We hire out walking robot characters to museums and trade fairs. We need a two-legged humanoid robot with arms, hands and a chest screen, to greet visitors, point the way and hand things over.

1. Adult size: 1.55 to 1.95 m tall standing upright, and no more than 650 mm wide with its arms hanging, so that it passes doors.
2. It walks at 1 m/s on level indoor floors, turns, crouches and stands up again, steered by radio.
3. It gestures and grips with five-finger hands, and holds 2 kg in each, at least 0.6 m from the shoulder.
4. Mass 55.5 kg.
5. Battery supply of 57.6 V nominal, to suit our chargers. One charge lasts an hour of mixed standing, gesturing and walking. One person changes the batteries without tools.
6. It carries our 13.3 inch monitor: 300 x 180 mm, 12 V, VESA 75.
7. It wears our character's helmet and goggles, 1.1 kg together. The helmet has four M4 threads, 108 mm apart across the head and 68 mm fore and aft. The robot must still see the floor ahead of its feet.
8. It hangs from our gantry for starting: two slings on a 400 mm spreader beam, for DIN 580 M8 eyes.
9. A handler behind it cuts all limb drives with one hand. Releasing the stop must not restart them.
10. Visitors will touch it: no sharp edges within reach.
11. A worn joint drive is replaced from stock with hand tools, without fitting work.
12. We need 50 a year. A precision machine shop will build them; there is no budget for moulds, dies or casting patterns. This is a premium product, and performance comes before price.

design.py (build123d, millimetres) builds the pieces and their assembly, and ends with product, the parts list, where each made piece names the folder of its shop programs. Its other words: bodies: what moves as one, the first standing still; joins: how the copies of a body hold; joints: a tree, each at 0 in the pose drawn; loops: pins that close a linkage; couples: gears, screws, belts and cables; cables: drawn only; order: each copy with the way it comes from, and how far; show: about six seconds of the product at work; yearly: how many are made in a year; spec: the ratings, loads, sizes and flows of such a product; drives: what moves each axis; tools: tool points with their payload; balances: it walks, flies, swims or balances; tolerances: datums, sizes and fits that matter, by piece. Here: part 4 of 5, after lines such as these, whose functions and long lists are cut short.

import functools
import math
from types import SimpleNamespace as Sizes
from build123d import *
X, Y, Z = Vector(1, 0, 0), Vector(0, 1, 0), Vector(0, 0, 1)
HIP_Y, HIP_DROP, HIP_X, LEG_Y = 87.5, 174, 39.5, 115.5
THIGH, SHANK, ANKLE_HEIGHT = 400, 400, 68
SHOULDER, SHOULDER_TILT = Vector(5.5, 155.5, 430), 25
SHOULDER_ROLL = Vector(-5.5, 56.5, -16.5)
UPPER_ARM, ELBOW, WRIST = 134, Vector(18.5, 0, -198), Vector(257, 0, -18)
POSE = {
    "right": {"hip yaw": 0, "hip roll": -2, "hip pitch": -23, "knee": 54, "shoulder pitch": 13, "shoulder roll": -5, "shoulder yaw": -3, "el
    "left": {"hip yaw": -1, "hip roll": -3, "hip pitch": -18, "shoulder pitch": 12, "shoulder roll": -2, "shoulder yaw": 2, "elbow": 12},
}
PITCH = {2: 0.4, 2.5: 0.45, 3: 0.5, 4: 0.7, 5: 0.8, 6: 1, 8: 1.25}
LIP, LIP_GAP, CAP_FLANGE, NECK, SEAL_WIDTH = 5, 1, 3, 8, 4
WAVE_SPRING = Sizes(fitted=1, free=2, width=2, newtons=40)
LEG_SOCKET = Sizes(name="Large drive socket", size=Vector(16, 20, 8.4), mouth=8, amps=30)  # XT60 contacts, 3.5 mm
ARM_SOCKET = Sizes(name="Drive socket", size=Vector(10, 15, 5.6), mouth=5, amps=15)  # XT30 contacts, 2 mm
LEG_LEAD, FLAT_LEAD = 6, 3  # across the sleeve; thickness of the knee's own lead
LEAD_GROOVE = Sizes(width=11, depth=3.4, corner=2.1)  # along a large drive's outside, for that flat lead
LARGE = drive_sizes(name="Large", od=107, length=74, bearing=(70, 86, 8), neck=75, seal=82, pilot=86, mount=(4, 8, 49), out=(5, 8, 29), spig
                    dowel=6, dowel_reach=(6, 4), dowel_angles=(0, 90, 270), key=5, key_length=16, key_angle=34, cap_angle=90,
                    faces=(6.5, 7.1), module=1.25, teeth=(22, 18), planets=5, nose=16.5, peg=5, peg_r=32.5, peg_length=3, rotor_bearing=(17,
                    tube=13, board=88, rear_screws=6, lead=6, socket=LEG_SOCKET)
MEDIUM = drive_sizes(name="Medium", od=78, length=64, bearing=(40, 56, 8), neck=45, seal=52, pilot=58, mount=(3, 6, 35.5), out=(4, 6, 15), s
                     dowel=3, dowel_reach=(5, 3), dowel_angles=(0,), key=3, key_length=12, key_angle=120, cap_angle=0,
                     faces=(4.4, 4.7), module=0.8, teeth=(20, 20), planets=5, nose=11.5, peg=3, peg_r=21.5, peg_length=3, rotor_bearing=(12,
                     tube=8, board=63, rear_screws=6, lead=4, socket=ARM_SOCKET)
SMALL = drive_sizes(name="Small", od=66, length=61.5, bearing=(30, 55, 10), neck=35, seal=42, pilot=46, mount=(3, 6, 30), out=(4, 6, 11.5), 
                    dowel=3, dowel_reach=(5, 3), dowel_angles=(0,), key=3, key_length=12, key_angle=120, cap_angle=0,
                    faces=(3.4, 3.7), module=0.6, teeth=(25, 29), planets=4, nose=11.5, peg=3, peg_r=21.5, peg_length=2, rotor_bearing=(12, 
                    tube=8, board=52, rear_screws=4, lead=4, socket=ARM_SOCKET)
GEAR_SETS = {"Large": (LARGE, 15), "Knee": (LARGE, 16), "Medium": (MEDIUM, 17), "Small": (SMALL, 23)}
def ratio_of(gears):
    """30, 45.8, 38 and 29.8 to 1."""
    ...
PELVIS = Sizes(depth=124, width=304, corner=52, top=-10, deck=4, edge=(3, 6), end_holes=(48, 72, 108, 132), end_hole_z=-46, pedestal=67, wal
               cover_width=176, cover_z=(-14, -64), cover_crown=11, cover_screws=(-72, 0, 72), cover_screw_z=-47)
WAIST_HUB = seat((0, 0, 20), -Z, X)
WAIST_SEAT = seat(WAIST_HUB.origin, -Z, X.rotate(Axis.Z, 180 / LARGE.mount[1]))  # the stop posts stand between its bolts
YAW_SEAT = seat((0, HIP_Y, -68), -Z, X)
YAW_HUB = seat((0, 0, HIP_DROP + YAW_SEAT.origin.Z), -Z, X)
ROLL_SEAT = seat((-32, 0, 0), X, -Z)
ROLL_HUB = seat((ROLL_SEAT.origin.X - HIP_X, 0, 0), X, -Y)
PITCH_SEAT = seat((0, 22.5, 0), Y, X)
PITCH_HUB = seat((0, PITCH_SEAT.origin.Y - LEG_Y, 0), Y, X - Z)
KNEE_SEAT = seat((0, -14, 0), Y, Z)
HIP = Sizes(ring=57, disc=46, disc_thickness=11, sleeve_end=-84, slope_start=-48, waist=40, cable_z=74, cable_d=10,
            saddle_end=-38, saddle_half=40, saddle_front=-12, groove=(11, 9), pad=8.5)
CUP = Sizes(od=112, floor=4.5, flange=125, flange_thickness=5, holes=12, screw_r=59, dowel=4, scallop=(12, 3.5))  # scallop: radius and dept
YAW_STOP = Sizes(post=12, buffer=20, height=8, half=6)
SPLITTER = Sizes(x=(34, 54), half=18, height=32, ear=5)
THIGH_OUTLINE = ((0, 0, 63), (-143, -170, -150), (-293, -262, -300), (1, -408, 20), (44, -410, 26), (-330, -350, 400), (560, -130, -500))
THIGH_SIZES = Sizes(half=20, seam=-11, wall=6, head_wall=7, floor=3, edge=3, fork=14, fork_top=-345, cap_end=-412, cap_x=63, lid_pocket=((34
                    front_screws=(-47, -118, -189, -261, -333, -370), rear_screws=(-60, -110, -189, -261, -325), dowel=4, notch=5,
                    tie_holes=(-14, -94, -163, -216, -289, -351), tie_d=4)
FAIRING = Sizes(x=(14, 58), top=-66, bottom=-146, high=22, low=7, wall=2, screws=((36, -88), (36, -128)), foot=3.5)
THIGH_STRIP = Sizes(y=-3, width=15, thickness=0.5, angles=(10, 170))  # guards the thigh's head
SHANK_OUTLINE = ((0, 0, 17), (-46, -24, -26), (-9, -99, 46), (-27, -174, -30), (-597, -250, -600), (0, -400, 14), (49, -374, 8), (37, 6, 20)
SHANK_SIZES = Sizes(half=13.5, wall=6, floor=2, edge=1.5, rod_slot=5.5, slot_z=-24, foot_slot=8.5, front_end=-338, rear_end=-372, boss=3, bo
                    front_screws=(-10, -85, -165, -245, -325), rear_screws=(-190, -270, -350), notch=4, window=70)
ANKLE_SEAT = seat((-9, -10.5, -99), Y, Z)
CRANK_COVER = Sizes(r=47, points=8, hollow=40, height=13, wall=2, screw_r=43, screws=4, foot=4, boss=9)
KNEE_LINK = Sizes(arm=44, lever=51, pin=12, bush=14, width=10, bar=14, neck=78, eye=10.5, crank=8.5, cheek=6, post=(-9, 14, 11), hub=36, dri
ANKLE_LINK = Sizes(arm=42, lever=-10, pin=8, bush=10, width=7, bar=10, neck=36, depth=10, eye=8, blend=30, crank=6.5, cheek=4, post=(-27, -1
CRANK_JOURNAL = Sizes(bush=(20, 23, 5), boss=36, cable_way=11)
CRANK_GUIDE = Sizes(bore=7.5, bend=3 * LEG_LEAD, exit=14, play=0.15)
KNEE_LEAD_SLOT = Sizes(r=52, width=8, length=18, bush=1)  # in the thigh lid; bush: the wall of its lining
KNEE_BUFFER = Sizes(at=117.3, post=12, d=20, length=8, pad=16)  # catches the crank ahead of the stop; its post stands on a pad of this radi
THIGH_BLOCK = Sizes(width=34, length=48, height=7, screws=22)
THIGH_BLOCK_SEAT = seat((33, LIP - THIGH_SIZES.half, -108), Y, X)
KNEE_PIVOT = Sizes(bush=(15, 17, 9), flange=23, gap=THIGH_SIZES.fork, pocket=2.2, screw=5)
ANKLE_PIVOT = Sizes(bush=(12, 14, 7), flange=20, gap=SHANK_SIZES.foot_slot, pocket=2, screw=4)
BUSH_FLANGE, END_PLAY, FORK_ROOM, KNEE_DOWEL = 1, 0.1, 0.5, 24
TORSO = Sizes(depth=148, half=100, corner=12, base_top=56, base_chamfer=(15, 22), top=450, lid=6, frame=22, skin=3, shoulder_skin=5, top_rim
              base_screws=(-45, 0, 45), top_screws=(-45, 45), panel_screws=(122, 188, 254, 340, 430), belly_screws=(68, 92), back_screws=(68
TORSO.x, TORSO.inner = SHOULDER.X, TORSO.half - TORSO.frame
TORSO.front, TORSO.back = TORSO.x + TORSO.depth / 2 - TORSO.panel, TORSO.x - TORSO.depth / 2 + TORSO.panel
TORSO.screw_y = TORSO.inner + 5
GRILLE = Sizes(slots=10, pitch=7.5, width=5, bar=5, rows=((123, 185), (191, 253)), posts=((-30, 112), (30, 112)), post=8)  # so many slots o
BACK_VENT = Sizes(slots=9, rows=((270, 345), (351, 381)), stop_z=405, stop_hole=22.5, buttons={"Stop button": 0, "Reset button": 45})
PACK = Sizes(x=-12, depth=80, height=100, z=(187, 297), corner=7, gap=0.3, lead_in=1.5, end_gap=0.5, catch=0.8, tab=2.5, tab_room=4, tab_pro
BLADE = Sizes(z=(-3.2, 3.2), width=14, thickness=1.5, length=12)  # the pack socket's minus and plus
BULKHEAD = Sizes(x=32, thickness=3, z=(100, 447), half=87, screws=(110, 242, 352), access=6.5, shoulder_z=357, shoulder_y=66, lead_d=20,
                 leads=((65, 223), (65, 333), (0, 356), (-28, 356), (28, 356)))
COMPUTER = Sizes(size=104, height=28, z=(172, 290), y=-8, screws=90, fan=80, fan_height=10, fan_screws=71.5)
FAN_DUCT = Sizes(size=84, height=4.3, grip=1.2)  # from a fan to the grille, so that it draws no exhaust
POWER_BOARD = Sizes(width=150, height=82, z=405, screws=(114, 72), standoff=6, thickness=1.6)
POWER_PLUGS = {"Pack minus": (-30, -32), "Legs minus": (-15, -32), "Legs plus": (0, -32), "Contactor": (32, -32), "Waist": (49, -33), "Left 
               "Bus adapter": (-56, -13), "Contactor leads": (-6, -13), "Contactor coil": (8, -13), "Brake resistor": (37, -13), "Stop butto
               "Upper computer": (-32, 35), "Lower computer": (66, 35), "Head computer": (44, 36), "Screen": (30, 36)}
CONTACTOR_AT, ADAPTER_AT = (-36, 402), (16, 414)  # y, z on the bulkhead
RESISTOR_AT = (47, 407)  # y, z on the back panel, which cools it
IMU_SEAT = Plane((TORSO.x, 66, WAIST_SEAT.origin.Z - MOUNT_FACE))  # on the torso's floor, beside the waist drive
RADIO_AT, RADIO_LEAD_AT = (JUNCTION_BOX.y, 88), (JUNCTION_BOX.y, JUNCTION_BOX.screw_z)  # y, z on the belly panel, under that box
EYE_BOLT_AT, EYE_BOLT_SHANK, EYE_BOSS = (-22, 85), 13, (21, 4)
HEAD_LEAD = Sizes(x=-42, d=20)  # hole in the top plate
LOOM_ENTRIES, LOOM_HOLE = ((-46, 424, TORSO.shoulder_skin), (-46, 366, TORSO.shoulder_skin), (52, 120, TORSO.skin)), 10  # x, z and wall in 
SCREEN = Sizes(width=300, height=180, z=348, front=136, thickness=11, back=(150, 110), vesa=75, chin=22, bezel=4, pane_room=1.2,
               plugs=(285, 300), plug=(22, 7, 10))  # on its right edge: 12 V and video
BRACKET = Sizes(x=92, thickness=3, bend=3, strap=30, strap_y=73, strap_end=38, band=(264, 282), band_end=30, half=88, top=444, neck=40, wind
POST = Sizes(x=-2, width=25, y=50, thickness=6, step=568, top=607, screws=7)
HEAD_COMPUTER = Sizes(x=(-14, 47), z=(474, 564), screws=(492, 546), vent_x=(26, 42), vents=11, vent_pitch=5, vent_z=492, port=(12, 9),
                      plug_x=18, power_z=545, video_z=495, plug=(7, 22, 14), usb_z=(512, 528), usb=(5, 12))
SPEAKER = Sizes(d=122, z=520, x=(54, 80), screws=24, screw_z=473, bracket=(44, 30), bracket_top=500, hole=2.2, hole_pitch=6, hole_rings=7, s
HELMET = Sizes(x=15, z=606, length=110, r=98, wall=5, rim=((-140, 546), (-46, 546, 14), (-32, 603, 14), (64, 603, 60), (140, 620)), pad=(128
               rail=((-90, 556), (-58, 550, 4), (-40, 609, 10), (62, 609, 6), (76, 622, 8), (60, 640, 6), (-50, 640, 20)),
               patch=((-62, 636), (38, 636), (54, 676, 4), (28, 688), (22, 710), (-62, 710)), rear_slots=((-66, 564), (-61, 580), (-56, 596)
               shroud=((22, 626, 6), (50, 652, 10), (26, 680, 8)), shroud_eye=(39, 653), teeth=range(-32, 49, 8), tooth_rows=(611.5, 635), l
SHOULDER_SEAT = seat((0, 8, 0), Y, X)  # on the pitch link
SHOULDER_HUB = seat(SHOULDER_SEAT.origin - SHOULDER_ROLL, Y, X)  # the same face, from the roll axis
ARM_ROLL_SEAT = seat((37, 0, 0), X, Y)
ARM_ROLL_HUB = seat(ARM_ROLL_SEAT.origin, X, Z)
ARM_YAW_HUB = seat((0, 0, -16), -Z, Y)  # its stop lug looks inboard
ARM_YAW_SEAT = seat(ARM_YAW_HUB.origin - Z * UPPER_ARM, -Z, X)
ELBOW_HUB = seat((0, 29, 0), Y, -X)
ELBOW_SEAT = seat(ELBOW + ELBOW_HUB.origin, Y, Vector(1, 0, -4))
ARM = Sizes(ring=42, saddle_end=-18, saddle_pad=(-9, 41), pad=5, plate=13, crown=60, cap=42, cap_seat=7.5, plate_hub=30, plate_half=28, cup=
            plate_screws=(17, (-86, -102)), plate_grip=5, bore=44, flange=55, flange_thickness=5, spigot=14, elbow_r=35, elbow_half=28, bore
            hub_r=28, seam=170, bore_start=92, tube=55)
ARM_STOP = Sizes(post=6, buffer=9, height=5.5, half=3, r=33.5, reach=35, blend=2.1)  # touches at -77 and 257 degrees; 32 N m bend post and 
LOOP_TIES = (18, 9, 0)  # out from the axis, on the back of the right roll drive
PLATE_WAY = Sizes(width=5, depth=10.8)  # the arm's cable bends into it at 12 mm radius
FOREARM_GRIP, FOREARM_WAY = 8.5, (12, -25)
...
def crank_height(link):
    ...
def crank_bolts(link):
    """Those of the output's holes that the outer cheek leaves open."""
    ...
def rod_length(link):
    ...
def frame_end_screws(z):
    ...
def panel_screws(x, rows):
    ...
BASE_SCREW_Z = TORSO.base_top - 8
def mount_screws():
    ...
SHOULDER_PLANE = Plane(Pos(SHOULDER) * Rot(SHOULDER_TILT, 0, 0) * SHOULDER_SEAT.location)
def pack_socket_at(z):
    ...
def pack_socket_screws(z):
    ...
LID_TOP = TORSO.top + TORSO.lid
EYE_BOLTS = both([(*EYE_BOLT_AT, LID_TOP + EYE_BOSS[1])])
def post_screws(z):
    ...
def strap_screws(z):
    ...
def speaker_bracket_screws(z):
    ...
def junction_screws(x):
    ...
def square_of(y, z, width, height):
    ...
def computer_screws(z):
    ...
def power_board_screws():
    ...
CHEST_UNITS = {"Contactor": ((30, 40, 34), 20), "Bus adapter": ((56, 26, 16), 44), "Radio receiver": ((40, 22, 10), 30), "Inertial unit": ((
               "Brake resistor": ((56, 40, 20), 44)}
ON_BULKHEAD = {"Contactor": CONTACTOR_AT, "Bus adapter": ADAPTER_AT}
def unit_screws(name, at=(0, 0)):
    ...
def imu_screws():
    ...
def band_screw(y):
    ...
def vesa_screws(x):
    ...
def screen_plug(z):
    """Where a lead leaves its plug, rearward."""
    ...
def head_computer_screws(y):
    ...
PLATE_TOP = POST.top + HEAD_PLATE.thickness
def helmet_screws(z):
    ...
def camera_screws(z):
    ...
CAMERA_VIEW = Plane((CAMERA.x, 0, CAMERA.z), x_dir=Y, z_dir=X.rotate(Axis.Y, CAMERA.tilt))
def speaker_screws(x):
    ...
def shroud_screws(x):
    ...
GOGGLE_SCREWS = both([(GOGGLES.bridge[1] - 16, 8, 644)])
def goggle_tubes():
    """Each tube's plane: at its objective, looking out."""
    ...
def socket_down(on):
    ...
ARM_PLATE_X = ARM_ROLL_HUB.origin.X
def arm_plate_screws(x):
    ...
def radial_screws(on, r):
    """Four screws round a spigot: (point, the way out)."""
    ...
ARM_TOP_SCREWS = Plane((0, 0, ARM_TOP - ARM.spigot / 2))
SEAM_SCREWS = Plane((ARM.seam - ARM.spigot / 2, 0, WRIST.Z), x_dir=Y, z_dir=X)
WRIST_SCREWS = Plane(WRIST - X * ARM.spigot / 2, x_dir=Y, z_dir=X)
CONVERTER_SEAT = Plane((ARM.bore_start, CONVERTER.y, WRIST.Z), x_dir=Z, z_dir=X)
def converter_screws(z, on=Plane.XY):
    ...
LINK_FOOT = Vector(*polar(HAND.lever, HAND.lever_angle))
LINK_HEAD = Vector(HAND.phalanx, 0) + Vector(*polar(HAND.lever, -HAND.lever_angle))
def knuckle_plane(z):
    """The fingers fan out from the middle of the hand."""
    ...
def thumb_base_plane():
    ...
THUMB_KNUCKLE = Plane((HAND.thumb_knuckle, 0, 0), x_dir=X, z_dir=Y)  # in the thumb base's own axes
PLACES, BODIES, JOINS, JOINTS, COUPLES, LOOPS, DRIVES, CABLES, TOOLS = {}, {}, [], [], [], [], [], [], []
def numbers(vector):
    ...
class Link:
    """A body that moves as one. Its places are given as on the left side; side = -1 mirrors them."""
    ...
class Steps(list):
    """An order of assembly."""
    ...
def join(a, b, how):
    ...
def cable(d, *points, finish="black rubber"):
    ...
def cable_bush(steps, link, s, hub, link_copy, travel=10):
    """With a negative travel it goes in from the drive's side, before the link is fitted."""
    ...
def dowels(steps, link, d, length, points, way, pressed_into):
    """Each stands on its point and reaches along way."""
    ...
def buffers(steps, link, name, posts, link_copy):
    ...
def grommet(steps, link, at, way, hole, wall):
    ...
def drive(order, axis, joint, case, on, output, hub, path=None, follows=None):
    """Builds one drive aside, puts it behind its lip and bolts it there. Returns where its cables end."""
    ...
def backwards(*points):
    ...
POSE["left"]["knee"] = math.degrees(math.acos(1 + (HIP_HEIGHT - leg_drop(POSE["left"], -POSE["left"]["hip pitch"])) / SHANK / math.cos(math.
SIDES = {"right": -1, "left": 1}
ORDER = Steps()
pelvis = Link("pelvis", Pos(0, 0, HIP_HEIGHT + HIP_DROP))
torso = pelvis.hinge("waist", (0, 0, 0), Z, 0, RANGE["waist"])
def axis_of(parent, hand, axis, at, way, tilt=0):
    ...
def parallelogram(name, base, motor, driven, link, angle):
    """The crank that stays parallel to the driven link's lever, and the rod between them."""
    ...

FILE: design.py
def rod_with_crank(steps, name, rod, place, crank, hub, link):
    """On the bench: the rod gets its bushes and is pinned in the crank's fork."""
    copy = steps.put(rod.add(f"{name} rod", place))
    bushes = [rod.add(f"{name} rod bush", place * Pos(x, 0, -link.width / 2)) for x in (0, rod_length(link))]
    steps.put(bushes, Plane(place).z_dir, link.width + 2)
    for bush in bushes:
        join(bush, copy, "press")
    fork = steps.put(crank.add(f"{name} crank", crank.on(hub)), crank.way(hub.x_dir), 30)
    pin = crank.add(f"{name} crank pin", crank.on(hub) * Pos(-link.arm, 0, crank_height(link)) * Rot(180, 0, 0))
    join(steps.put(pin, crank.way(-Y), 30), fork, "press")
    guide = crank.add("Knee crank guide" if link is KNEE_LINK else f"{link.drive.name} cable bush", crank.on(hub))
    join(steps.put(guide, crank.way(-Y), 22), fork, "glue")


def bolt_crank(steps, crank, hub, link):
    steps.screws(crank, "Countersunk", link.drive.out[0], 16, [hub.from_local_coords(p) for p in crank_bolts(link)], Y)


def on_y(link, x, y, z, way=1):
    return link.on(Plane((x, y, z), x_dir=X, z_dir=Y * way))


def pivot_bush(steps, name, link, pivot, way, link_copy):
    join(steps.put(link.add(f"{name} bush", on_y(link, 0, way * (pivot.gap - END_PLAY), 0, way)), link.way(Y * way), 12), link_copy, "press")


def build_leg(hand, yaw, yaw_ends):
    side, pose, own = SIDES[hand], POSE[hand], hand.capitalize()
    roll = axis_of(yaw, hand, "hip roll", (HIP_X, 0, 0), X)
    thigh = axis_of(roll, hand, "hip pitch", (0, LEG_Y, 0), Y)
    JOINTS[-1]["after"] = {f"{hand} shoulder roll": 90, f"{hand} hip roll": -8}  # else the raised leg meets the hanging arm, and then the screen
    shank = axis_of(thigh, hand, "knee", (0, 0, -THIGH), Y)
    pose["ankle"] = -pose["hip pitch"] - pose["knee"]
    foot = axis_of(shank, hand, "ankle", (0, 0, -SHANK), Y)
    knee_crank, knee_hub, knee_rod, knee_rod_place = parallelogram(f"{hand} knee", thigh, KNEE_SEAT.origin, shank, KNEE_LINK, pose["knee"])
    ankle_crank, ankle_hub, ankle_rod, ankle_rod_place = parallelogram(f"{hand} ankle", shank, ANKLE_SEAT.origin, foot, ANKLE_LINK, pose["ankle"])
    out, t, k = thigh.way(Y), THIGH_SIZES, SHANK_SIZES

    hanger = ORDER.put(yaw.add("Hip yaw link"), -Z, 20)
    ORDER.screws(yaw, "Cap", 5, 18, output_bolts(LARGE, YAW_HUB, HIP.disc_thickness), -Z)
    cable_bush(ORDER, yaw, LARGE, YAW_HUB, hanger, 16)
    roll_ends = drive(ORDER, "hip roll", roll.name, yaw, ROLL_SEAT, roll, ROLL_HUB)
    saddle = ORDER.put(roll.add("Hip roll link", roll.on(Plane.XY, flat=True)), roll.way(X), 140)
    ORDER.screws(roll, "Cap", 5, 16, hip_roll_bolts(), X, 140)
    cable_bush(ORDER, roll, LARGE, ROLL_HUB, saddle, 140)
    pitch_ends = drive(ORDER, "hip pitch", thigh.name, roll, PITCH_SEAT, thigh, PITCH_HUB, [-out * 11, roll.way(X) * 140])
    cup = ORDER.put(thigh.add("Knee cup", thigh.on(PITCH_HUB)), out, 20)
    ORDER.screws(thigh, "Countersunk", 5, 12, output_bolts(LARGE, PITCH_HUB, CUP.floor), Y)
    cable_bush(ORDER, thigh, LARGE, PITCH_HUB, cup, 80)
    dowels(ORDER, thigh, CUP.dowel, 2 * CUP.dowel, cup_dowels(CUP_LENGTH - CUP.dowel, PITCH_HUB), Y, cup)

    sole, rod = Steps(), Steps()
    bar = sole.put(foot.add("Foot"))
    for pad in ("Heel pad", "Toe pad"):
        join(sole.put(foot.add(pad, foot.frame * Pos(0, 0, -ANKLE_HEIGHT)), foot.way(-Z), 10), bar, "glue")
    ankle_pin = shank.add("Ankle pin", on_y(shank, 0, 0, -SHANK))
    for way in (1, -1):
        pivot_bush(sole, "Ankle", foot, ANKLE_PIVOT, way, bar)
    sole.put(ankle_pin, out, 22)
    rod_with_crank(rod, "Ankle", ankle_rod, ankle_rod_place, ankle_crank, ankle_hub, ANKLE_LINK)
    sole.group(f"{hand} ankle rod", rod, foot.way(Z), 30)
    join(sole.put(foot.add("Dowel 8x16", on_y(foot, *(lever(ANKLE_LINK) - Y * 8))), out, 18), bar, "press")  # m6, tight in both cheeks

    lower, rod = Steps(), Steps()
    inner = lower.put(shank.add(f"{own} inner shank"))
    ankle_ends = drive(lower, "ankle", foot.name, shank, ANKLE_SEAT, ankle_crank, ankle_hub, follows=ankle_crank.name)
    lower.group(f"{hand} foot", sole, out, 35)
    bolt_crank(lower, ankle_crank, ankle_hub, ANKLE_LINK)
    dowel = lower.put(shank.add(f"Dowel {KNEE_LINK.pin}x{KNEE_DOWEL}", on_y(shank, *(lever(KNEE_LINK) - Y * KNEE_DOWEL / 2))), out, 20)
    join(dowel, inner, "press")
    rod_with_crank(rod, "Knee", knee_rod, knee_rod_place, knee_crank, knee_hub, KNEE_LINK)
    lower.group(f"{hand} knee rod", rod, out, 22)
    outer = lower.put(shank.add(f"{own} outer shank"), out, 25)
    lower.screws(shank, "Cap", 3, 16, [p for p, _ in rim_screws(SHANK_OUTLINE, k, k.notch - k.half)], -Y)
    knee_pin = thigh.add("Knee pin", on_y(thigh, 0, 0, -THIGH))
    for way, half in ((1, outer), (-1, inner)):
        lower.screws(shank, "Countersunk", ANKLE_PIVOT.screw, 10, [(0, way * k.half, -SHANK)], Y * way)
        pivot_bush(lower, "Knee", shank, KNEE_PIVOT, way, half)
    lower.put(knee_pin, out, 34)
    lower.put(shank.add("Crank cover", shank.on(ANKLE_SEAT.offset(k.half - ANKLE_SEAT.origin.Y))), out, 10)
    lower.screws(shank, "Cap", 3, 8, crank_cover_screws(k.half + CRANK_COVER.foot), Y)

    leg = Steps()
    lid = leg.put(thigh.add(f"{own} thigh lid"))
    dowels(leg, thigh, t.dowel, 2 * t.dowel, shell_dowels(t.seam - t.dowel), Y, lid)
    join(leg.put(thigh.add("Knee lead bush", on_y(thigh, 0, -t.half, -KNEE_LEAD_SLOT.r)), out, 12), lid, "glue")
    leg.put(thigh.add("Thigh fuse block", thigh.on(THIGH_BLOCK_SEAT)), out, 12)
    leg.screws(thigh, "Countersunk", 3, 10, thigh_block_screws(-LIP, THIGH_BLOCK_SEAT), -Y)
    knee_ends = drive(leg, "knee", shank.name, thigh, KNEE_SEAT, knee_crank, knee_hub, follows=knee_crank.name)
    leg.group(f"{hand} shank", lower, out, 100)
    bolt_crank(leg, knee_crank, knee_hub, KNEE_LINK)
    ORDER.group(f"{hand} leg", leg, out, 80)
    ORDER.screws(thigh, "Cap", 3, 12, cup_screws(CUP_LENGTH + LIP, PITCH_HUB), Y)

    cover, floor = Steps(), t.half - t.floor
    shell = cover.put(thigh.add(f"{own} thigh shell"))
    join(cover.put(thigh.add("Knee crank bush", on_y(thigh, 0, floor, 0, -1)), -out, 32), shell, "press")
    join(cover.put(thigh.add("Knee buffer", on_y(thigh, BUFFER_AT[0], t.fork, BUFFER_AT[1], -1)), -out, 32), shell, "glue")
    join(cover.put(thigh.add("Thigh strip", thigh.frame * Pos(0, side * THIGH_STRIP.y, 0)), thigh.way(Z), 10), shell, "glue")
    ORDER.group(f"{hand} thigh shell", cover, out, 36)
    for way in (1, -1):
        ORDER.screws(thigh, "Cap", 3, 10, [p for p, edge in rim_screws(THIGH_OUTLINE, t, t.notch - t.half) if edge == way], -Y)
        ORDER.screws(thigh, "Countersunk", KNEE_PIVOT.screw, 16, [(0, way * t.half, -THIGH)], Y * way)
    ORDER.put(thigh.add(f"{own} thigh fairing"), -out, 10)
    ORDER.screws(thigh, "Cap", 3, 8, [(x, -t.half - FAIRING.foot, z) for x, z in FAIRING.screws], -Y, 30)

    hips, (hole_x, hole_y) = Link("pelvis", pelvis.frame, side), PELVIS.lead_holes[0]
    cable(LEG_LEAD, (hips, (SPLITTER.x[0], 12, -34), (-1, 0.1, 0)), (hips, (-18, 22, -38), (-1, 0.3, 0)), (hips, (hole_x, hole_y, PELVIS.top - 6), Z), (hips, (hole_x, hole_y, PELVIS.top - 1), Z),
          (hips, (-57, 49, 8), (-0.7, 1, 0)), (hips, (-63, 68, 5), (0, 1, -0.1)), yaw_ends.entry, yaw_ends.plug)
    cable(LEG_LEAD, yaw_ends.board, yaw_ends.out, (yaw, (0, 0, 94), -Z), (yaw, (-20, 0, HIP.cable_z), -X), (yaw, (-84, 0, HIP.cable_z), -X), (yaw, (-104, 0, 54), -Z), roll_ends.plug)
    cable(LEG_LEAD, roll_ends.board, (roll, (-77.5, 1, 0), X), (roll, (-59, -17.5, 0), -Y), (roll, (-59, -31, 0), -Y), (roll, (-40.5, -49.5, 0), X), pitch_ends.plug)
    # The hip's lead runs alone on the axis of both lined bores, and twists over them and a bight in the thigh's head, 300 mm in all.
    block, reach, g = THIGH_BLOCK_SEAT.origin + Y * THIGH_BLOCK.height / 2, THIGH_BLOCK.length / 2, CRANK_GUIDE
    cable(LEG_LEAD, pitch_ends.board, (knee_crank, knee_hub.from_local_coords((0, 0, g.exit - g.bend)), Y), (knee_crank, knee_hub.from_local_coords((g.bend, 0, g.exit)), knee_hub.x_dir),
          (thigh, (-40, 0, -20), -Z), (thigh, (-24, -5, -50), (0.7, -0.2, -0.8)), (thigh, (-4, -11, -76), (0.6, 0, -0.8)), (thigh, block + Vector(-THIGH_BLOCK.width / 2, 0, reach - 3.5), X))
    # The knee's own lead stands still: it lies flat in the groove of its drive, inside the cup, and passes the lid's slot.
    groove, bend = LEAD_GROOVE.depth - (LARGE.od + FLAT_LEAD) / 2 - 0.2, 3 * FLAT_LEAD
    back = knee_ends.plug[1].Y
    cable(FLAT_LEAD, *backwards(knee_ends.plug), (thigh, (0, back, groove + bend), -Z), (thigh, (0, back + bend, groove), Y), (thigh, (0, 1 - t.half, groove), Y),
          (thigh, (0, 1 - t.half + bend, groove - bend), -Z), (thigh, (11, -11, -72), (1, 0, -0.1)), (thigh, block + Vector(-11, 0, reach), -Z))
    cable(4, (thigh, block - Z * reach, -Z), (thigh, (22, -11, -290), (-0.2, 0, -1)), (thigh, (10.5, -7, -330), (-0.1, 0.3, -1)), (thigh, (6.5, -1, -350), (-0.3, 0.1, -1)), (thigh, (3, 0, -362), (-0.3, 0, -1)),
          (shank, (-13, 0, 0), -Z), (shank, (0, 1, -36), (0.2, 0.1, -1)), (shank, (-10, 8, -78), (-0.3, 0, -1)), *backwards(ankle_ends.out, ankle_ends.board))


def build_finger(name, base, on, curl, tip, palm):
    """A phalanx, a tip, and the link that curls the tip as the phalanx turns; on is the knuckle's plane."""
    def hinge(parent, part, plane, limits=None):
        link = Link(f"{name} {part}".strip(), base.frame, base.side)
        JOINTS.append({"name": link.name, "type": "hinge", "on": parent.name, "moves": link.name, "at": numbers(base.point(plane.origin)), "axis": numbers(base.way(-on.z_dir) * base.side)})
        if limits:
            JOINTS[-1]["range"] = limits
        return link

    def swung(centre, angle):
        return Plane(on.location * Pos(centre) * Rot(0, 0, angle))

    def heading(v):
        return math.degrees(math.atan2(v.Y, v.X))

    joint, length = Vector(*polar(HAND.phalanx, -curl)), (LINK_HEAD - LINK_FOOT).length
    span = LINK_FOOT - joint
    crank = heading(span) + math.degrees(math.acos((span.length ** 2 + HAND.lever ** 2 - length ** 2) / (2 * span.length * HAND.lever)))
    head = joint + Vector(*polar(HAND.lever, crank))
    phalanx = hinge(base, "", on, [-curl, (35 if "thumb" in name else 80) - curl])
    end, rod = hinge(phalanx, "tip", swung(joint, 0)), hinge(base, "link", swung(LINK_FOOT, 0))
    LOOPS.append({"between": [rod.name, end.name], "at": numbers(base.point(swung(head, 0).origin)), "axis": numbers(base.way(on.z_dir))})
    rod_plane = Plane(swung(LINK_FOOT, heading(head - LINK_FOOT) - heading(LINK_HEAD - LINK_FOOT)).location * Pos(-LINK_FOOT))
    copies = [phalanx.add("Phalanx", base.on(swung((0, 0), -curl), True)), end.add(tip, base.on(swung(joint, crank + HAND.lever_angle), True)), rod.add("Finger link", base.on(rod_plane, True))]
    DRIVES.append({"joint": phalanx.name, "by": [palm, copies[0]], "rated": 0.8, "peak": 1.1, "speed": 260, "brake": True})  # by an actuator in the palm, whose lead screw locks itself and stands as the brake
    return copies


def build_hand(hand, forearm):
    wrist = Link(forearm.name, forearm.frame * Pos(WRIST), forearm.side)
    palm = wrist.add(f"{hand.capitalize()} palm")
    copies = [palm]
    for finger, z in HAND.fingers.items():
        copies += build_finger(f"{hand} {finger} finger", wrist, knuckle_plane(z), HAND.curl, "Finger tip", palm)
    swing = wrist.hinge(f"{hand} thumb swing", HAND.thumb, -X, 0, (0, 65))
    swing = Link(swing.name, wrist.frame, wrist.side)
    copies.append(swing.add("Thumb base", swing.on(thumb_base_plane())))
    DRIVES.append({"joint": swing.name, "by": [palm, copies[-1]], "rated": 0.8, "peak": 1.3, "speed": 130, "brake": True})
    copies += build_finger(f"{hand} thumb", swing, Plane(thumb_base_plane().location * THUMB_KNUCKLE.location), 2, "Thumb tip", copies[-1])
    TOOLS.append({"on": palm, "at": numbers(wrist.point((130, -35, 0))), "payload_kg": 2})
    return copies


def build_arm(hand, pitch, pitch_ends):
    own, a = hand.capitalize(), ARM
    roll = axis_of(pitch, hand, "shoulder roll", SHOULDER_ROLL, X, -SHOULDER_TILT)
    upper = axis_of(roll, hand, "shoulder yaw", (0, 0, -UPPER_ARM), Z)
    forearm = axis_of(upper, hand, "elbow", ELBOW, Y)
    saddle = Link(pitch.name, pitch.frame * Pos(SHOULDER_ROLL.X, pitch.side * SHOULDER_ROLL.Y, SHOULDER_ROLL.Z), pitch.side)

    link = ORDER.put(saddle.add(f"{own} shoulder link"), saddle.way(Y), 20)
    ORDER.screws(saddle, "Cap", 4, 12, output_bolts(MEDIUM, SHOULDER_HUB, a.pad), Y, 100)
    cable_bush(ORDER, saddle, MEDIUM, SHOULDER_HUB, link, 100)
    roll_ends = drive(ORDER, "shoulder roll", roll.name, saddle, ARM_ROLL_SEAT, roll, ARM_ROLL_HUB)

    limb = Steps()
    cup = limb.put(roll.add("Yaw cup"))
    plate = limb.put(roll.add("Shoulder plate"), roll.way(X), 20)
    cable_bush(limb, roll, MEDIUM, ARM_ROLL_HUB, plate, 16)
    limb.screws(roll, "Countersunk", 4, 10, arm_plate_screws(ARM_PLATE_X - a.plate_grip), -X, 80)
    yaw_ends = drive(limb, "shoulder yaw", upper.name, roll, ARM_YAW_SEAT, upper, ARM_YAW_HUB)
    buffers(limb, roll, "Arm buffer", ARM_POSTS, cup)
    flange = limb.put(upper.add("Arm flange", upper.on(ARM_YAW_HUB)), upper.way(-Z), 10)
    limb.screws(upper, "Cap", 4, 12, output_bolts(SMALL, ARM_YAW_HUB, a.flange_thickness), -Z)
    cable_bush(limb, upper, SMALL, ARM_YAW_HUB, flange, 22)
    limb.put(upper.add(f"{own} upper arm"), upper.way(-Z), 20)
    limb.radial(upper, ARM_TOP_SCREWS, 28)
    elbow_ends = drive(limb, "elbow", forearm.name, upper, ELBOW_SEAT, forearm, ELBOW_HUB)
    lower = Steps()
    cable_bush(lower, forearm, SMALL, ELBOW_HUB, lower.put(forearm.add(f"{own} forearm")), -6)
    lower.put(forearm.add("Hand converter", forearm.on(CONVERTER_SEAT)), forearm.way(X), 82)
    lower.screws(forearm, "Cap", 3, 8, converter_screws(CONVERTER.foot, CONVERTER_SEAT), X, 86)
    limb.group(f"{hand} forearm", lower, forearm.way(Y), 70)
    limb.screws(forearm, "Countersunk", 4, 16, output_bolts(SMALL, ELBOW_HUB, FOREARM_GRIP), Y)
    limb.put(forearm.add("Wrist tube", forearm.on(Plane((a.seam, 0, WRIST.Z), x_dir=Y, z_dir=X))), forearm.way(X), 20)
    limb.radial(forearm, SEAM_SCREWS, 26.5)
    limb.put(build_hand(hand, forearm), forearm.way(X), 20)
    limb.radial(forearm, WRIST_SCREWS, a.tube / 2 - 0.5)
    ORDER.group(f"{hand} arm", limb, roll.way(X), 200)
    ORDER.screws(roll, "Countersunk", 4, 16, output_bolts(MEDIUM, ARM_ROLL_HUB, a.cap_seat), X, 24)
    join(ORDER.put(roll.add("Shoulder cap"), roll.way(X), 10), plate, "glue")  # on double-sided tape, so that it comes off

    groove = SHOULDER_HUB.origin + Y * 11
    cable(4, pitch_ends.board, pitch_ends.out, (saddle, groove - X * 10, -X), (saddle, groove - X * 22, -X), (saddle, (-27, -44, 7), (-0.3, -0.1, -1)), (saddle, (-24, -39, 0), Y), roll_ends.plug)
    way = ARM_PLATE_X + PLATE_WAY.depth - 2.2
    cable(4, roll_ends.board, (roll, (way - 12, 0, 0.9), X), (roll, (way, 0, -11.1), -Z), (roll, (way, 0, -48), -Z), (roll, (24, -2, -67), (-1, -0.2, 0)), (roll, (-25, -10, -67), -X), (roll, (-39, -5, -79.5), (0, 0.4, -1)),
          yaw_ends.entry, yaw_ends.plug)
    cable(4, yaw_ends.board, yaw_ends.out, (upper, (0, -4, -90), -Z), (upper, (6, -19, -143), (0.2, -0.5, -1)), (upper, (10.5, -29, -166), ELBOW_SEAT.x_dir), elbow_ends.plug)
    way, converter = ELBOW_HUB.origin.Y + ELBOW_GROOVE.depth - 1.6, CONVERTER_SEAT.origin
    cable(3, elbow_ends.board, (forearm, (-1.4, way - 9, 0), Y), (forearm, (7.6, way, 0), X), (forearm, (20, 32, -0.2), (1, -0.2, -0.1)), (forearm, (30, 31.4, -17), (0.5, 0, -1)), (forearm, (35.5, 22, -26), -Y),
          (forearm, (45, *FOREARM_WAY), X), (forearm, (a.bore_start + 4, *FOREARM_WAY), X), (forearm, converter + Vector(20, CONVERTER.width / 2, 0), -Y))
    cable(3, (forearm, converter + X * CONVERTER.length, X), (forearm, WRIST - X * a.spigot, X))
    return saddle, roll, upper


def flat_on(x, way=1):
    """The place of a plate that stands across the torso: its u along y, its v up."""
    return torso.on(Plane((x, 0, 0), x_dir=Y * way, z_dir=X * way))


def power_plug(name):
    """Where a cable leaves the power board."""
    u, v = POWER_PLUGS[name]
    return torso, (BULKHEAD.x - POWER_BOARD.standoff - POWER_BOARD.thickness - 6, -u, POWER_BOARD.z + v), -X

def build_torso(order):
    t, b, c = TORSO, BULKHEAD, COMPUTER
    face, front = b.x + b.thickness, t.front + t.panel
    inside = Steps()
    inside.put(torso.add("Bulkhead", flat_on(b.x)))
    for y, z in b.leads:
        grommet(inside, torso, (face, y, z), X, b.lead_d, b.thickness)
    for z in c.z:
        inside.put(torso.add("Computer", flat_on(face) * Pos(c.y, z)), X, 10)
        inside.screws(torso, "Countersunk", 3, 8, [(b.x, *p) for p in computer_screws(z)], -X)
        inside.put(torso.add("Fan", flat_on(face + c.height) * Pos(c.y, z)), X, 10)
        inside.put(torso.add("Fan duct", flat_on(face + c.height + c.fan_height) * Pos(c.y, z)), X, 10)
        inside.screws(torso, "Cap", 3, 16, [(face + c.height + c.fan_height + FAN_DUCT.grip, *p) for p in square_of(c.y, z, c.fan_screws, c.fan_screws)], X)
    for name, at in ON_BULKHEAD.items():
        inside.put(torso.add(name, flat_on(face) * Pos(*at)), X, 10)
        inside.screws(torso, "Countersunk", 3, 8, [(b.x, *p) for p in unit_screws(name, at)], -X)
    inside.put([torso.add("Grille post", flat_on(face) * Pos(*at)) for at in GRILLE.posts], X, 10)
    inside.screws(torso, "Countersunk", 3, 8, [(b.x, *at) for at in GRILLE.posts], -X)
    board_x = b.x - POWER_BOARD.standoff
    inside.put([torso.add("Spacer", flat_on(board_x) * Pos(*p)) for p in power_board_screws()], -X, 10)
    inside.put(torso.add("Power board", flat_on(board_x, -1) * Pos(0, POWER_BOARD.z)), -X, 10)
    inside.screws(torso, "Cap", 3, 12, [(board_x - POWER_BOARD.thickness, *p) for p in power_board_screws()], -X)

    order.put(torso.add("Inertial unit", torso.on(IMU_SEAT)), Z, 70)
    order.screws(torso, "Countersunk", 3, 10, imu_screws(), -Z)
    arms, frames = {}, {}
    for hand, side in SIDES.items():
        half, wall = Link(torso.name, torso.frame, side), Steps()
        frames[hand] = wall.put(half.add(f"{hand.capitalize()} side frame"))
        if side > 0:
            for z in PACK.z:
                wall.put(torso.add("Pack socket", torso.frame * Pos(pack_socket_at(z))), -Y, 30)
                wall.screws(torso, "Countersunk", 3, 8, pack_socket_screws(z), Y)
        else:
            for x, z, thickness in LOOM_ENTRIES:
                grommet(wall, half, (x, t.half, z), Y, LOOM_HOLE, thickness)
        pitch, shoulder = axis_of(half, hand, "shoulder pitch", SHOULDER, Y, SHOULDER_TILT), Steps()
        shoulder.put(half.add("Shoulder mount", half.on(SHOULDER_PLANE, False) * Rot(0, 0, 90 - 90 * side)))
        arms[hand] = pitch, drive(shoulder, "shoulder pitch", pitch.name, half, socket_down(SHOULDER_PLANE), pitch, SHOULDER_SEAT)
        wall.group(f"{hand} shoulder", shoulder, half.way(Y), 20)
        wall.screws(half, "Cap", 4, 12, [SHOULDER_PLANE.from_local_coords(p) - Y * t.shoulder_skin for p in mount_screws()], -Y)
        order.group(f"{hand} side", wall, half.way(Y), 60)
        order.screws(half, "Cap", 5, 16, frame_end_screws(BASE_SCREW_Z), -Z, 44)
        if side < 0:
            order.group("bulkhead", inside, Y, 20)
            order.put([torso.add("Pack tray", torso.frame * Pos(0, 0, z)) for z in PACK.z], Y, 10)
        cable(4, power_plug(f"{hand.capitalize()} arm"), (half, (4, 82, 376), (0, 1, -0.3)), (half, (t.x, 98, 374.5), SHOULDER_PLANE.z_dir), arms[hand][1].plug)
    order.screws(torso, "Cap", 3, 8, both(panel_screws(face, b.screws)), X, 52)

    top = Steps()
    top.put(torso.add("Top plate"))
    grommet(top, torso, (HEAD_LEAD.x, 0, LID_TOP), Z, HEAD_LEAD.d, t.lid)
    top.put([torso.add("Head post", torso.frame * Pos(0, side * POST.y, 0)) for side in SIDES.values()], Z, 10)
    top.screws(torso, "Cap", 3, 12, both(post_screws(t.top)), -Z)
    order.group("top", top, Z, 20)
    order.screws(torso, "Countersunk", 4, 12, both(frame_end_screws(LID_TOP)), Z)
    order.put([torso.add("Eye bolt", torso.frame * Pos(p) * Rot(0, 0, 40)) for p in EYE_BOLTS], Z, EYE_BOLT_SHANK + 1)

    belly, back = Steps(), Steps()
    belly.put(torso.add("Belly panel", flat_on(t.front)))
    grommet(belly, torso, (front, *RADIO_LEAD_AT), X, LOOM_HOLE, t.panel)
    belly.put(torso.add("Radio receiver", flat_on(front) * Pos(*RADIO_AT)), X, 10)
    belly.screws(torso, "Cap", 3, 8, [(t.front, *p) for p in unit_screws("Radio receiver", RADIO_AT)], -X)
    belly.put(torso.add("Junction box"), X, 14)
    belly.put([torso.add("Tapping screw 2.9x9.5", Plane(torso.point(p), z_dir=-X).location) for p in junction_screws(t.front)], -X, 11)
    order.group("belly panel", belly, X, 10)
    order.put(torso.add("Grille", flat_on(t.front)), X, 10)
    order.screws(torso, "Cap", 3, 8, both(panel_screws(front, t.panel_screws + t.belly_screws)) + [(front, *at) for at in GRILLE.posts], X)
    back.put(torso.add("Back panel", flat_on(t.back, -1)))
    for button, u in BACK_VENT.buttons.items():
        back.put(torso.add(button, flat_on(t.back - t.panel, -1) * Pos(u, BACK_VENT.stop_z)), -X, 34)
        back.put(torso.add("Stop button nut", flat_on(t.back) * Pos(-u, BACK_VENT.stop_z)), X, 32)
    back.put(torso.add("Brake resistor", flat_on(t.back) * Pos(*RESISTOR_AT)), X, 10)
    back.screws(torso, "Cap", 3, 8, [(t.back - t.panel, *p) for p in unit_screws("Brake resistor", RESISTOR_AT)], -X)
    order.group("back panel", back, -X, 34)
    order.screws(torso, "Cap", 3, 8, both(panel_screws(t.back - t.panel, t.back_screws)), -X)
    for z in PACK.z:
        join(order.put(torso.add("Battery pack", torso.frame * Pos(0, 0, z)), -Y, 200), frames["right"], "snap")
    return arms


def build_head():
    b, posts = BRACKET, POST.y + POST.thickness / 2
    screen = Steps()
    screen.put(torso.add("Screen bracket"))
    case = screen.put(torso.add("Screen"), X, 10)
    join(screen.put(torso.add("Screen panel"), X, 10), case, "glue")
    screen.screws(torso, "Cap", 4, 10, vesa_screws(b.x), -X)
    ORDER.group("screen", screen, X, 70)
    ORDER.screws(torso, "Cap", 3, 8, both(strap_screws(LID_TOP + b.thickness)), Z)
    for side in SIDES.values():
        ORDER.screws(torso, "Cap", 3, 6, [band_screw(side * (TORSO.half + b.thickness))], Y * side)

    speaker = Steps()
    speaker.put(torso.add("Speaker bracket"))
    speaker.put(torso.add("Speakerphone"), X, 10)
    speaker.screws(torso, "Cap", 3, 8, speaker_screws(SPEAKER.x[0] - b.thickness), -X)
    ORDER.group("speaker", speaker, Z, 10)
    ORDER.screws(torso, "Cap", 3, 8, both(speaker_bracket_screws(LID_TOP + b.thickness)), Z)
    ORDER.put(torso.add("Head computer"), Z, 100)
    for side in SIDES.values():
        ORDER.screws(torso, "Cap", 3, 10, head_computer_screws(side * posts), Y * side)

    sensors = Steps()
    sensors.put(torso.add("Head plate"))
    sensors.put(torso.add("Depth camera"), -Z, 10)
    sensors.screws(torso, "Cap", 3, 8, camera_screws(PLATE_TOP), Z)
    ORDER.put([torso.add("Head standoff", torso.frame * Pos(0, side * POST.y, 0)) for side in SIDES.values()], Z, 10)
    ORDER.group("sensors", sensors, Z, 40)
    ORDER.screws(torso, "Cap", 3, 50, both(post_screws(PLATE_TOP)), Z)
    ORDER.put(torso.add("Helmet"), path=[Z * 32, X * -24 + Z * 6, Z * 70])
    for p in helmet_screws(POST.top):
        ORDER.screws(torso, "Cap", 4, 12, [p], -Z, 80, Y * 4 * p.Y)
    ORDER.put(torso.add("Goggle mount"), X, 10)
    ORDER.screws(torso, "Cap", 4, 10, shroud_screws(HELMET.pad[0] + 4), X)
    goggles = Steps()
    body = goggles.put(torso.add("Goggles"))
    for tube in goggle_tubes():
        join(goggles.put(torso.add("Goggle lens", torso.on(tube)), tube.z_dir, 6), body, "glue")
    ORDER.group("goggles", goggles, -Z, 10)
    ORDER.screws(torso, "Cap", 3, 10, [p + Z * 4 for p in GOGGLE_SCREWS], Z)


def build_robot():
    block = ORDER.put(pelvis.add("Pelvis"))
    for x, y in PELVIS.lead_holes:
        grommet(ORDER, pelvis, (x, y, PELVIS.top), Z, PELVIS.lead_d, PELVIS.deck)
    ORDER.put(pelvis.add("Splitter"), -Z, 60)
    ORDER.screws(pelvis, "Cap", 3, 6, [p - Z * 2 for p in SPLITTER_SCREWS], -Z)
    for turn in (0, 180):
        turned_round = Link("pelvis", pelvis.frame * Rot(0, 0, turn))
        ORDER.put(turned_round.add("Pelvis cover"), turned_round.way(X), 10)
        ORDER.screws(turned_round, "Cap", 3, 6, pelvis_cover_screws(PELVIS.depth / 2 + 3), X)
    hips = {}
    for hand, side in SIDES.items():
        half = Link("pelvis", pelvis.frame, side)
        yaw = axis_of(half, hand, "hip yaw", (0, HIP_Y, -HIP_DROP), Z)
        hips[hand] = yaw, drive(ORDER, "hip yaw", yaw.name, half, YAW_SEAT, yaw, YAW_HUB)
    buffers(ORDER, pelvis, "Yaw buffer", HIP_POSTS, block)
    trunk = Steps()
    base = trunk.put(torso.add("Torso base"))
    waist = drive(trunk, "waist", "waist", torso, WAIST_SEAT, pelvis, WAIST_HUB)
    buffers(trunk, torso, "Yaw buffer", WAIST_POSTS, base)
    shoulders = build_torso(trunk)
    ORDER.group("torso", trunk, Z, 20)
    ORDER.screws(pelvis, "Cap", 5, 40, output_bolts(LARGE, WAIST_HUB, WAIST_HUB.origin.Z - PELVIS.top + PELVIS.deck), -Z)
    cable_bush(ORDER, pelvis, LARGE, WAIST_HUB, block, 90)
    for hand in SIDES:
        build_leg(hand, *hips[hand])
    build_head()
    arms = {hand: build_arm(hand, *shoulders[hand]) for hand in SIDES}
    ORDER.put(torso.add("Orange plug", torso.frame * Pos(8, -TORSO.half, 266) * Rot(0, -20, 0)), -Y, 10)
    wire_torso(waist, *arms["right"])


def wire_torso(waist, saddle, roll, upper):
    def at(*points):
        return [(torso, p[:3], p[3:]) for p in points]

    cable(8, power_plug("Legs plus"), *at((-36, 0, 373, -1, 0, 0), (-60.5, 0, 348, 0, 0, -1), (-60.5, 0, 145, 0, 0, -1), (-36, 0, 120, 1, 0, 0), (-25, 0, 120, 1, 0, 0), (0, 0, 95, 0, 0, -1)),
          waist.out, (pelvis, (0, 0, -10), -Z), (pelvis, (SPLITTER.x[0], 0, -38), X))
    cable(5, power_plug("Waist"), *at((-36, -32, 372, -1, 0.3, 0), (-60.5, -25, 345, 0, 0, -1), (-60.5, -25, 112, 0, 0, -1)), waist.entry, waist.plug)
    (low_minus, low_plus), (high_minus, high_plus) = ([[(x, y + 1, z + pole, 1, 0, 0) for x in (pack_socket_at(z).X + PACK.notch[0] / 2, BULKHEAD.x + 6)] for pole in BLADE.z] for y, z in BULKHEAD.leads[:2])
    cable(6, *at(*low_plus, (56, 64, 275, 0, 0, 1)), *backwards(*at(*high_minus[::-1])), finish="red rubber")
    cable(6, *at(*high_plus, (52, 52, 356, 0.2, -1, 0.6), (52, 10, 366, 0, -1, 0), (52, -36, 382, 0, 0, 1)), finish="red rubber")
    cable(6, *at((52, -28, 382, 0, 0, -1), (46, -8, 360, -0.6, 0.6, -0.3), (30, -3, 358, -1, 0, 0), (0, -17, 364, 0, -1, 0.4)), *backwards(power_plug("Contactor")), finish="red rubber")
    cable(6, *at(*low_minus, (66, 70, 275, 0, 0, 1), (62, 46, 352, 0, -1, 0.4), (38, 4, 358, -1, -0.2, 0), (30, 3.5, 358, -1, 0, 0), (0, 17, 364, 0, 1, 0.4)), *backwards(power_plug("Pack minus")))
    cable(5, *at((62, -32, 382, 0, 0, -1), (52, -8, 354, -0.8, 0.5, -0.2), (30, -2, 351, -1, 0, 0), (-12, -9, 374, 0, 0, 1)), *backwards(power_plug("Contactor coil")))  # the contactor's coil and mirror contact, and the converters' feed
    for name, z in zip(("Lower computer", "Upper computer"), COMPUTER.z):
        cable(4, power_plug(name), *at((-8, z / 16 - 46, 385, 0, 0, -1), (30, -28, 350 + z / 40, 1, 0, 0), (48, -52, 353, 0, -1, -0.2), (46, -72, z + 40, 0, 0, -1), (48, -60, z + 20, 0, 1, 0)))
        cable(2, *at((48, -60, z - 30, 0, -1, 0), (58, -68, z - 30, 1, 0, 0), (68, -58, z - 30, 0, 1, 0), (68, -48, z - 30, 0, 1, 0)))
    top = COMPUTER.z[1] + COMPUTER.size / 2  # the upper computer moves the robot
    cable(3, *at((TORSO.front + 9, RADIO_AT[0], RADIO_AT[1] - CHEST_UNITS["Radio receiver"][0][1] / 2, 0, 0, -1), (TORSO.front, *RADIO_LEAD_AT, -1, 0, 0), (60, -56, 84, -0.2, -1, 1),
                 (56, -82, 150, 0, 0, 1), (54, -82, 226, 0, 0, 1), (48, COMPUTER.y - COMPUTER.size / 2, 248, 0, 1, 0)))  # radio receiver
    edge, z = ADAPTER_AT[0] + CHEST_UNITS["Bus adapter"][0][0] / 2, ADAPTER_AT[1]
    cable(3, *at((41, edge, z, 0, 1, 0), (44, 58, z - 16, 0, 0, -1), (52, 41, top, 0, 0, -1)))
    cable(5, *at((51, 36, ADAPTER_AT[1], 1, 0, 0), (68, 32, 385, 0, 0, -1), (40, 28, 356, -1, 0, 0), (24, 28, 356, -1, 0, 0), (-6, 42, 374, 0, 0.4, 1)), *backwards(power_plug("Bus adapter")))  # four RS-485 pairs and the watchdog's contact
    cable(3, *at((TORSO.x + 20, 66, 32, 1, 0, 0), (50, 62, 60, 0, 0, 1), (46, 50, 240, 0, 0, 1), (46, COMPUTER.y + COMPUTER.size / 2, 256, 0, -1, 0.4)))  # inertial unit
    for button, u in BACK_VENT.buttons.items():
        cable(3, power_plug(button), *at((TORSO.back + 28, -u, BACK_VENT.stop_z, -1, 0, 0)))
    cable(5, power_plug("Brake resistor"), *at((-2, -37, 392, -1, 0, 0), (-20, -19, 394, 0, 1, 0.1), (-20, 29, 404, 0, 1, 0.2), (TORSO.back + CHEST_UNITS["Brake resistor"][0][2], *RESISTOR_AT, -1, 0, 0)))
    cable(3, *at((40, 36, 564, 0, 0, 1), (66, 36, 602, 1, 0, 0)), (torso, CAMERA_VIEW.from_local_coords((36, -4, -12)), (1, 0, -0.6)))
    cable(3, *at((HEAD_COMPUTER.x[1], -20, 540, 1, 0, 0), (SPEAKER.x[0], -20, 540, 1, 0, 0)))

    cable(4, *at((48, 0, COMPUTER.z[0] + COMPUTER.size / 2, 0, 0, 1), (48, 0, COMPUTER.z[1] - COMPUTER.size / 2, 0, 0, 1)))  # Ethernet, between the computers and up to the head
    cable(4, *at((56, -20, top, 0, 0, 1), (38, -23, 357, -1, 0, 0), (20, -23, 357, -1, 0, 0), (-8, -12, 396, -0.4, 0.3, 1), (HEAD_LEAD.x, 3.5, 448, 0, 0, 1), (HEAD_LEAD.x, 3.5, 476, 0, 0, 1), (-14, 3.5, 504, 1, 0, 0)))

    h, side = HEAD_COMPUTER, -TORSO.half
    plug_y = POST.thickness / 2 - POST.y - h.plug[1]
    supply, video = (at((*screen_plug(z), -1, 0, 0), (62 + 10 * k, -128, 366, -0.3, 0.4, 1), (57 + 6 * k, -112, 432, -0.1, 0.1, 1)) for k, z in enumerate(SCREEN.plugs))
    cable(5, *supply, *at((34, -90, 466, -0.8, 1, 0.3), (0, -65, 470, -1, 0.3, 0.1), (HEAD_LEAD.x, -20, 474, 0, 1, 0), (HEAD_LEAD.x, -3, 457, 0, 0, -1), (HEAD_LEAD.x, -3, 448, 0, 0, -1),
                          (-24, -14, 430, 1, -0.7, 0)), *backwards(power_plug("Screen")), finish="dark grey rubber")
    cable(5, *video, *at((42, -112, 478, -0.8, 0.1, 0.8), (h.plug_x, plug_y - 14, h.video_z, 0, 1, 0), (h.plug_x, plug_y, h.video_z, 0, 1, 0)), finish="dark grey rubber")
    upper_entry, middle_entry, lower_entry = ([(x, side + y, z, 0, 1, 0) for y in (-3, wall + 3)] for x, z, wall in LOOM_ENTRIES)
    cable(3, *at((h.plug_x, plug_y, h.power_z, 0, -1, 0), (-16, -100, 520, -1, -0.5, -0.9), (-50, -119, 448, -0.1, 0, -1), *upper_entry), *backwards(power_plug("Head computer")))
    plug = Plane(torso.frame.inverse() * PLACES["Orange plug"][0])
    cable(5, (torso, plug.from_local_coords((0, -5, 24)), plug.z_dir), finish="white rubber",
          *at((10, -110, 332, 1, 0, 0.2), (32, -110, 285, 0, 0, -1), (4, -122, 224, -1, 0, 0), (-26, -112, 256, 0, 0, 1), (-44, -118, 340, -0.1, 0, 1), *middle_entry), *backwards(power_plug("Lower computer")))
    cable(5, (torso, plug.from_local_coords((0, -5, -24)), -plug.z_dir), finish="dark grey rubber",
          *at((26, -110, 214, 0.1, 0, -1), (44, -116, 146, 0.2, 0, -1), *lower_entry, (50, COMPUTER.y - COMPUTER.size / 2, 134, 0, 1, 0)))
    # The spiral-wrapped loops at the right shoulder start at the roll axis, and the short ones along it, so that raising the arm neither pulls nor kinks them.
    outer, middle, inner = ((ARM_ROLL_SEAT.origin.X - MEDIUM.length, y, 0) for y in LOOP_TIES)
    cable(9, (saddle, outer, (-1, 0, -1.5)), (roll, (-52, 34, -118), -Z), (upper, (6, 42, -66), (1, 0, -0.3)), (upper, (44, 2, -62), (0, -1, 0.1)), (upper, (0, -33, -58), -X))
    cable(9, (saddle, middle, -X), (roll, (-82, 6, -68), -Z), (roll, (-38, 0, -140), (1, 0, -0.6)))
    cable(9, (saddle, inner, -X), (roll, (-68, -6, -43), -Z), (roll, (-28, 0, ARM_YAW_SEAT.origin.Z + SMALL.length), (1, 0.2, -0.2)))


build_robot()

# ================================================================ pieces: made and bought
ALLOY, SOFT_ALLOY, SHEET, STEEL = "aluminium 7075-T6", "aluminium 6061-T6", "aluminium 5052-H32", "alloy steel 42CrMo4"  # the steel is bought quenched and tempered
STAINLESS = "stainless steel 304"
BLACK, BLACK_PLASTIC = "#232427 anodised aluminium", "#1f2022 plastic"
PIECES = {}


def made(material, finish, *names):
    for name in names:
        PIECES[name] = {"folder": name.lower().replace(" ", "_"), "material": material, "finish": finish}


def bought(name, sold_as, material, finish, grams, threads=()):
    PIECES[name] = {"bought": sold_as, "material": material, "finish": finish, "grams": grams, **({"threads": list(threads)} if threads else {})}


def tapped(points, way, d, depth):
    return [{"male": False, "d": d, "pitch": PITCH[d], "from": numbers(Vector(p)), "to": numbers(Vector(p) - way * depth)} for p in points]


# Every motor's air gap bears 20 kPa at its rated torque and under 60 at its peak.
for size, motor, grams in ((LARGE, "95 x 18, 58 V, 3.1 N m at 38 A; 9.2 N m and 115 A peak", (400, 120, 100, 8)), (MEDIUM, "66 x 12, 58 V, 0.9 N m at 5.5 A; 2.4 N m and 15 A peak", (140, 47, 50, 4)),
                           (SMALL, "54 x 10, 58 V, 0.45 N m at 5.5 A; 1.25 N m and 15 A peak", (90, 25, 120, 3))):
    n = size.name
    made(SOFT_ALLOY, BLACK, f"{n} housing", f"{n} seal cap", f"{n} rear cover")
    made(SOFT_ALLOY, "aluminium", f"{n} end shield")
    made(ALLOY, "#55565a anodised aluminium", f"{n} output flange")
    made("PA12", "white plastic", f"{n} cable bush")
    made(STEEL, "steel", f"{n} rotor shaft")
    made(STAINLESS, "steel", f"{n} cable tube", f"{n} bearing shim")
    bought(f"{n} tube liner", f"PTFE tube {size.bore:g} x {size.liner:g}, flanged at one end and cut to length", "PTFE", "white plastic", round(size.liner * size.length / 330, 1))
    made("silicone", "#8fa6c4 plastic", f"{n} thermal pad")
    made("FR4", "green", f"{n} driver board")
    bought(f"{n} stator", f"frameless torque motor {motor}", "electrical steel M270-35A", "copper", grams[0])
    bought(f"{n} rotor", f"frameless torque motor {motor}", "steel", "nickel", grams[1])
    for part, share in (("inner", 0.4), ("outer", 0.6)):
        bought(f"{n} output bearing {part} ring", "crossed roller bearing {} x {} x {}".format(*size.bearing), "bearing steel 100Cr6", "steel", round(grams[2] * share))
    bought(f"{n} lip seal", f"rotary lip seal {size.neck} x {size.seal} x {SEAL_WIDTH}", "rubber NBR", "black rubber", grams[3])
for gears, grams in (("Large", (166, 186, 216, 18)), ("Knee", (166, 179, 223, 18)), ("Medium", (47, 55, 78, 5)), ("Small", (33, 39, 60, 3))):
    for part, mass in zip(("ring gear", "output ring", "planet carrier", "sun"), grams):
        bought(f"{gears} {part}", f"planetary reducer set {GEAR_SETS[gears][0].bearing[1]} mm, stepped planets and two rings, {ratio_of(gears)}:1", "case-hardening steel 16MnCr5", "steel", mass)
for size, grams, cores in ((LARGE, (9, 3), 2.5), (SMALL, (8, 2), 0.75)):
    n = size.name
    for ring_name, mass in zip(("rotor", "output"), grams):
        bought(f"{n} {ring_name} encoder ring", f"{n.lower()} multipole nonius encoder ring on a steel hub, {ring_name}", "steel", "dark grey plastic", mass)
    bought(f"{n} lead grip", f"moulded strain relief of a lead in a braided sleeve, 2 x {cores} mm2 and a twisted pair", "PA6", BLACK_PLASTIC, 1)
    bought(f"{n} wave spring", f"wave spring for a {size.rotor_bearing[1]} mm bearing seat, {WAVE_SPRING.free} mm free, {WAVE_SPRING.newtons} N at {WAVE_SPRING.fitted} mm", "spring steel", "steel", 0.3)
bought("Flat lead grip", "moulded strain relief of a flat jacketed lead, 2 x 2.5 mm2 and a twisted pair", "PA6", BLACK_PLASTIC, 2)
bought("Encoder read head", "off-axis absolute read head for multipole nonius rings, SPI, 3.3 V", "PBT-GF30", BLACK_PLASTIC, 0.05)
for name, socket, entry, grams in ((LEG_SOCKET.name, LEG_SOCKET, "side", 5), (ARM_SOCKET.name, ARM_SOCKET, "side", 1.5), ("Upright drive socket", ARM_SOCKET, "top", 1.5)):
    bought(name, f"keyed socket, {entry} entry, 2 bullet contacts and 2 signal poles, {socket.amps} A, {2 * socket.amps} A peak", "PA6-GF30 V0", BLACK_PLASTIC, grams)

made(ALLOY, BLACK, "Pelvis", "Hip yaw link", "Hip roll link", "Knee cup", "Foot", "Shoulder mount", "Shoulder plate", "Yaw cup", "Arm flange")
made(ALLOY, "aluminium", "Ankle crank", "Ankle rod")
made(STEEL, "steel", "Knee crank", "Knee rod", "Knee crank pin", "Ankle crank pin", "Knee pin", "Ankle pin")
made(SOFT_ALLOY, BLACK, "Torso base", "Top plate", "Wrist tube", "Head post")
made(SOFT_ALLOY, "#d8c9a4 anodised aluminium", "Head standoff")
made(SHEET, BLACK, "Grille", "Belly panel", "Back panel", "Screen bracket", "Speaker bracket", "Head plate")
made(SHEET, "aluminium", "Bulkhead")
made(SOFT_ALLOY, "aluminium", "Grille post")
made("PA12", BLACK_PLASTIC, "Pelvis cover", "Crank cover", "Cover bush", "Junction box", "Shoulder cap", "Pack tray", "Fan duct")
made("PA12", "white plastic", "Knee crank guide", "Knee lead bush")
made("rubber", "#3a3532 rubber", "Heel pad", "Toe pad")
made("FR4", "green", "Power board")
for own in ("Left", "Right"):
    made(ALLOY, BLACK, f"{own} thigh shell", f"{own} thigh lid", f"{own} inner shank", f"{own} outer shank", f"{own} shoulder link")
    made(SOFT_ALLOY, BLACK, f"{own} side frame", f"{own} upper arm", f"{own} forearm")
    made("PA12", BLACK_PLASTIC, f"{own} thigh fairing")

HAND_UNIT = "five-finger hand with six lead-screw servo actuators, 24 V 2 A, RS-485"
for own, side in (("Left", 1), ("Right", -1)):
    bought(f"{own} palm", HAND_UNIT, "aluminium", BLACK, 430, [t for p, way in radial_screws(Plane((-ARM.spigot / 2, 0, 0), x_dir=Y, z_dir=X), ARM.bore / 2) for t in tapped([p], way, 3, 7)])
bought("Phalanx", HAND_UNIT, "aluminium", "aluminium", 9)
bought("Finger link", HAND_UNIT, STAINLESS, "steel", 2)
for name in ("Finger tip", "Thumb tip", "Thumb base"):
    bought(name, HAND_UNIT, "aluminium", BLACK, 9)

for name, link, pivot in (("Knee", KNEE_LINK, KNEE_PIVOT), ("Ankle", ANKLE_LINK, ANKLE_PIVOT)):
    bought(f"{name} bush", "PTFE-lined flanged bush {} x {} x {}".format(*pivot.bush), "phosphor bronze", "bronze", round(pivot.bush[0] * pivot.bush[2] / 25))
    bought(f"{name} rod bush", f"PTFE-lined wrapped bush {link.pin} x {link.bush} x {link.width}", "phosphor bronze", "bronze", round(link.pin * link.width / 40))
bought("Knee crank bush", "PTFE-lined wrapped bush {} x {} x {}".format(*CRANK_JOURNAL.bush), "phosphor bronze", "bronze", 4)
bought("Knee buffer", f"polyurethane buffer sleeve {KNEE_BUFFER.post} x {KNEE_BUFFER.d} x {KNEE_BUFFER.length}, 90 Shore A", "TPU", "black rubber", 2)
for name, stop, grams in (("Yaw buffer", YAW_STOP, 2), ("Arm buffer", ARM_STOP, 0.25)):
    bought(name, f"polyurethane buffer sleeve {stop.post} x {stop.buffer} x {stop.height}, 55 Shore D", "TPU", "black rubber", grams)
bought("Thigh strip", f"self-adhesive rubber tape {THIGH_STRIP.width} x {THIGH_STRIP.thickness}", "rubber EPDM", "#1b1c22 rubber", 2)
bought("Thigh fuse block", "power and RS-485 junction block, three plugs, 30 A, with a 10 A 80 V fuse on one", "PA6-GF30 V0", BLACK_PLASTIC, 18, tapped(thigh_block_screws(0), -Z, 3, THIGH_BLOCK.height))
bought("Hand converter", "potted DC-DC converter, 36 to 75 V in, 24 V 2.5 A out, current-limited; its plugs pass RS-485 on", "aluminium", "dark grey paint", 35)
bought("Battery pack", "lithium battery pack 28.8 V 15 Ah with fuse, protection and thermistor", "PC-ABS V0", BLACK_PLASTIC, 2500)
bought("Pack socket", "blind-mate battery socket with two blade contacts, 90 A", "PA6-GF30 V0", BLACK_PLASTIC, 25, tapped([(x, 0, 0) for x in (-5.5, 5.5)], Y, 3, 7))
bought("Computer", "single-board computer with heat sink, 12 V 45 W", "aluminium", "aluminium", 420,
       tapped([(*p, 0) for p in square_of(0, 0, COMPUTER.screws, COMPUTER.screws)], -Z, 3, 7) + tapped([(*p, COMPUTER.height) for p in square_of(0, 0, COMPUTER.fan_screws, COMPUTER.fan_screws)], Z, 3, 8))
bought("Fan", "fan 80 x 10, 12 V 2 W", "PBT-GF30", BLACK_PLASTIC, 35)
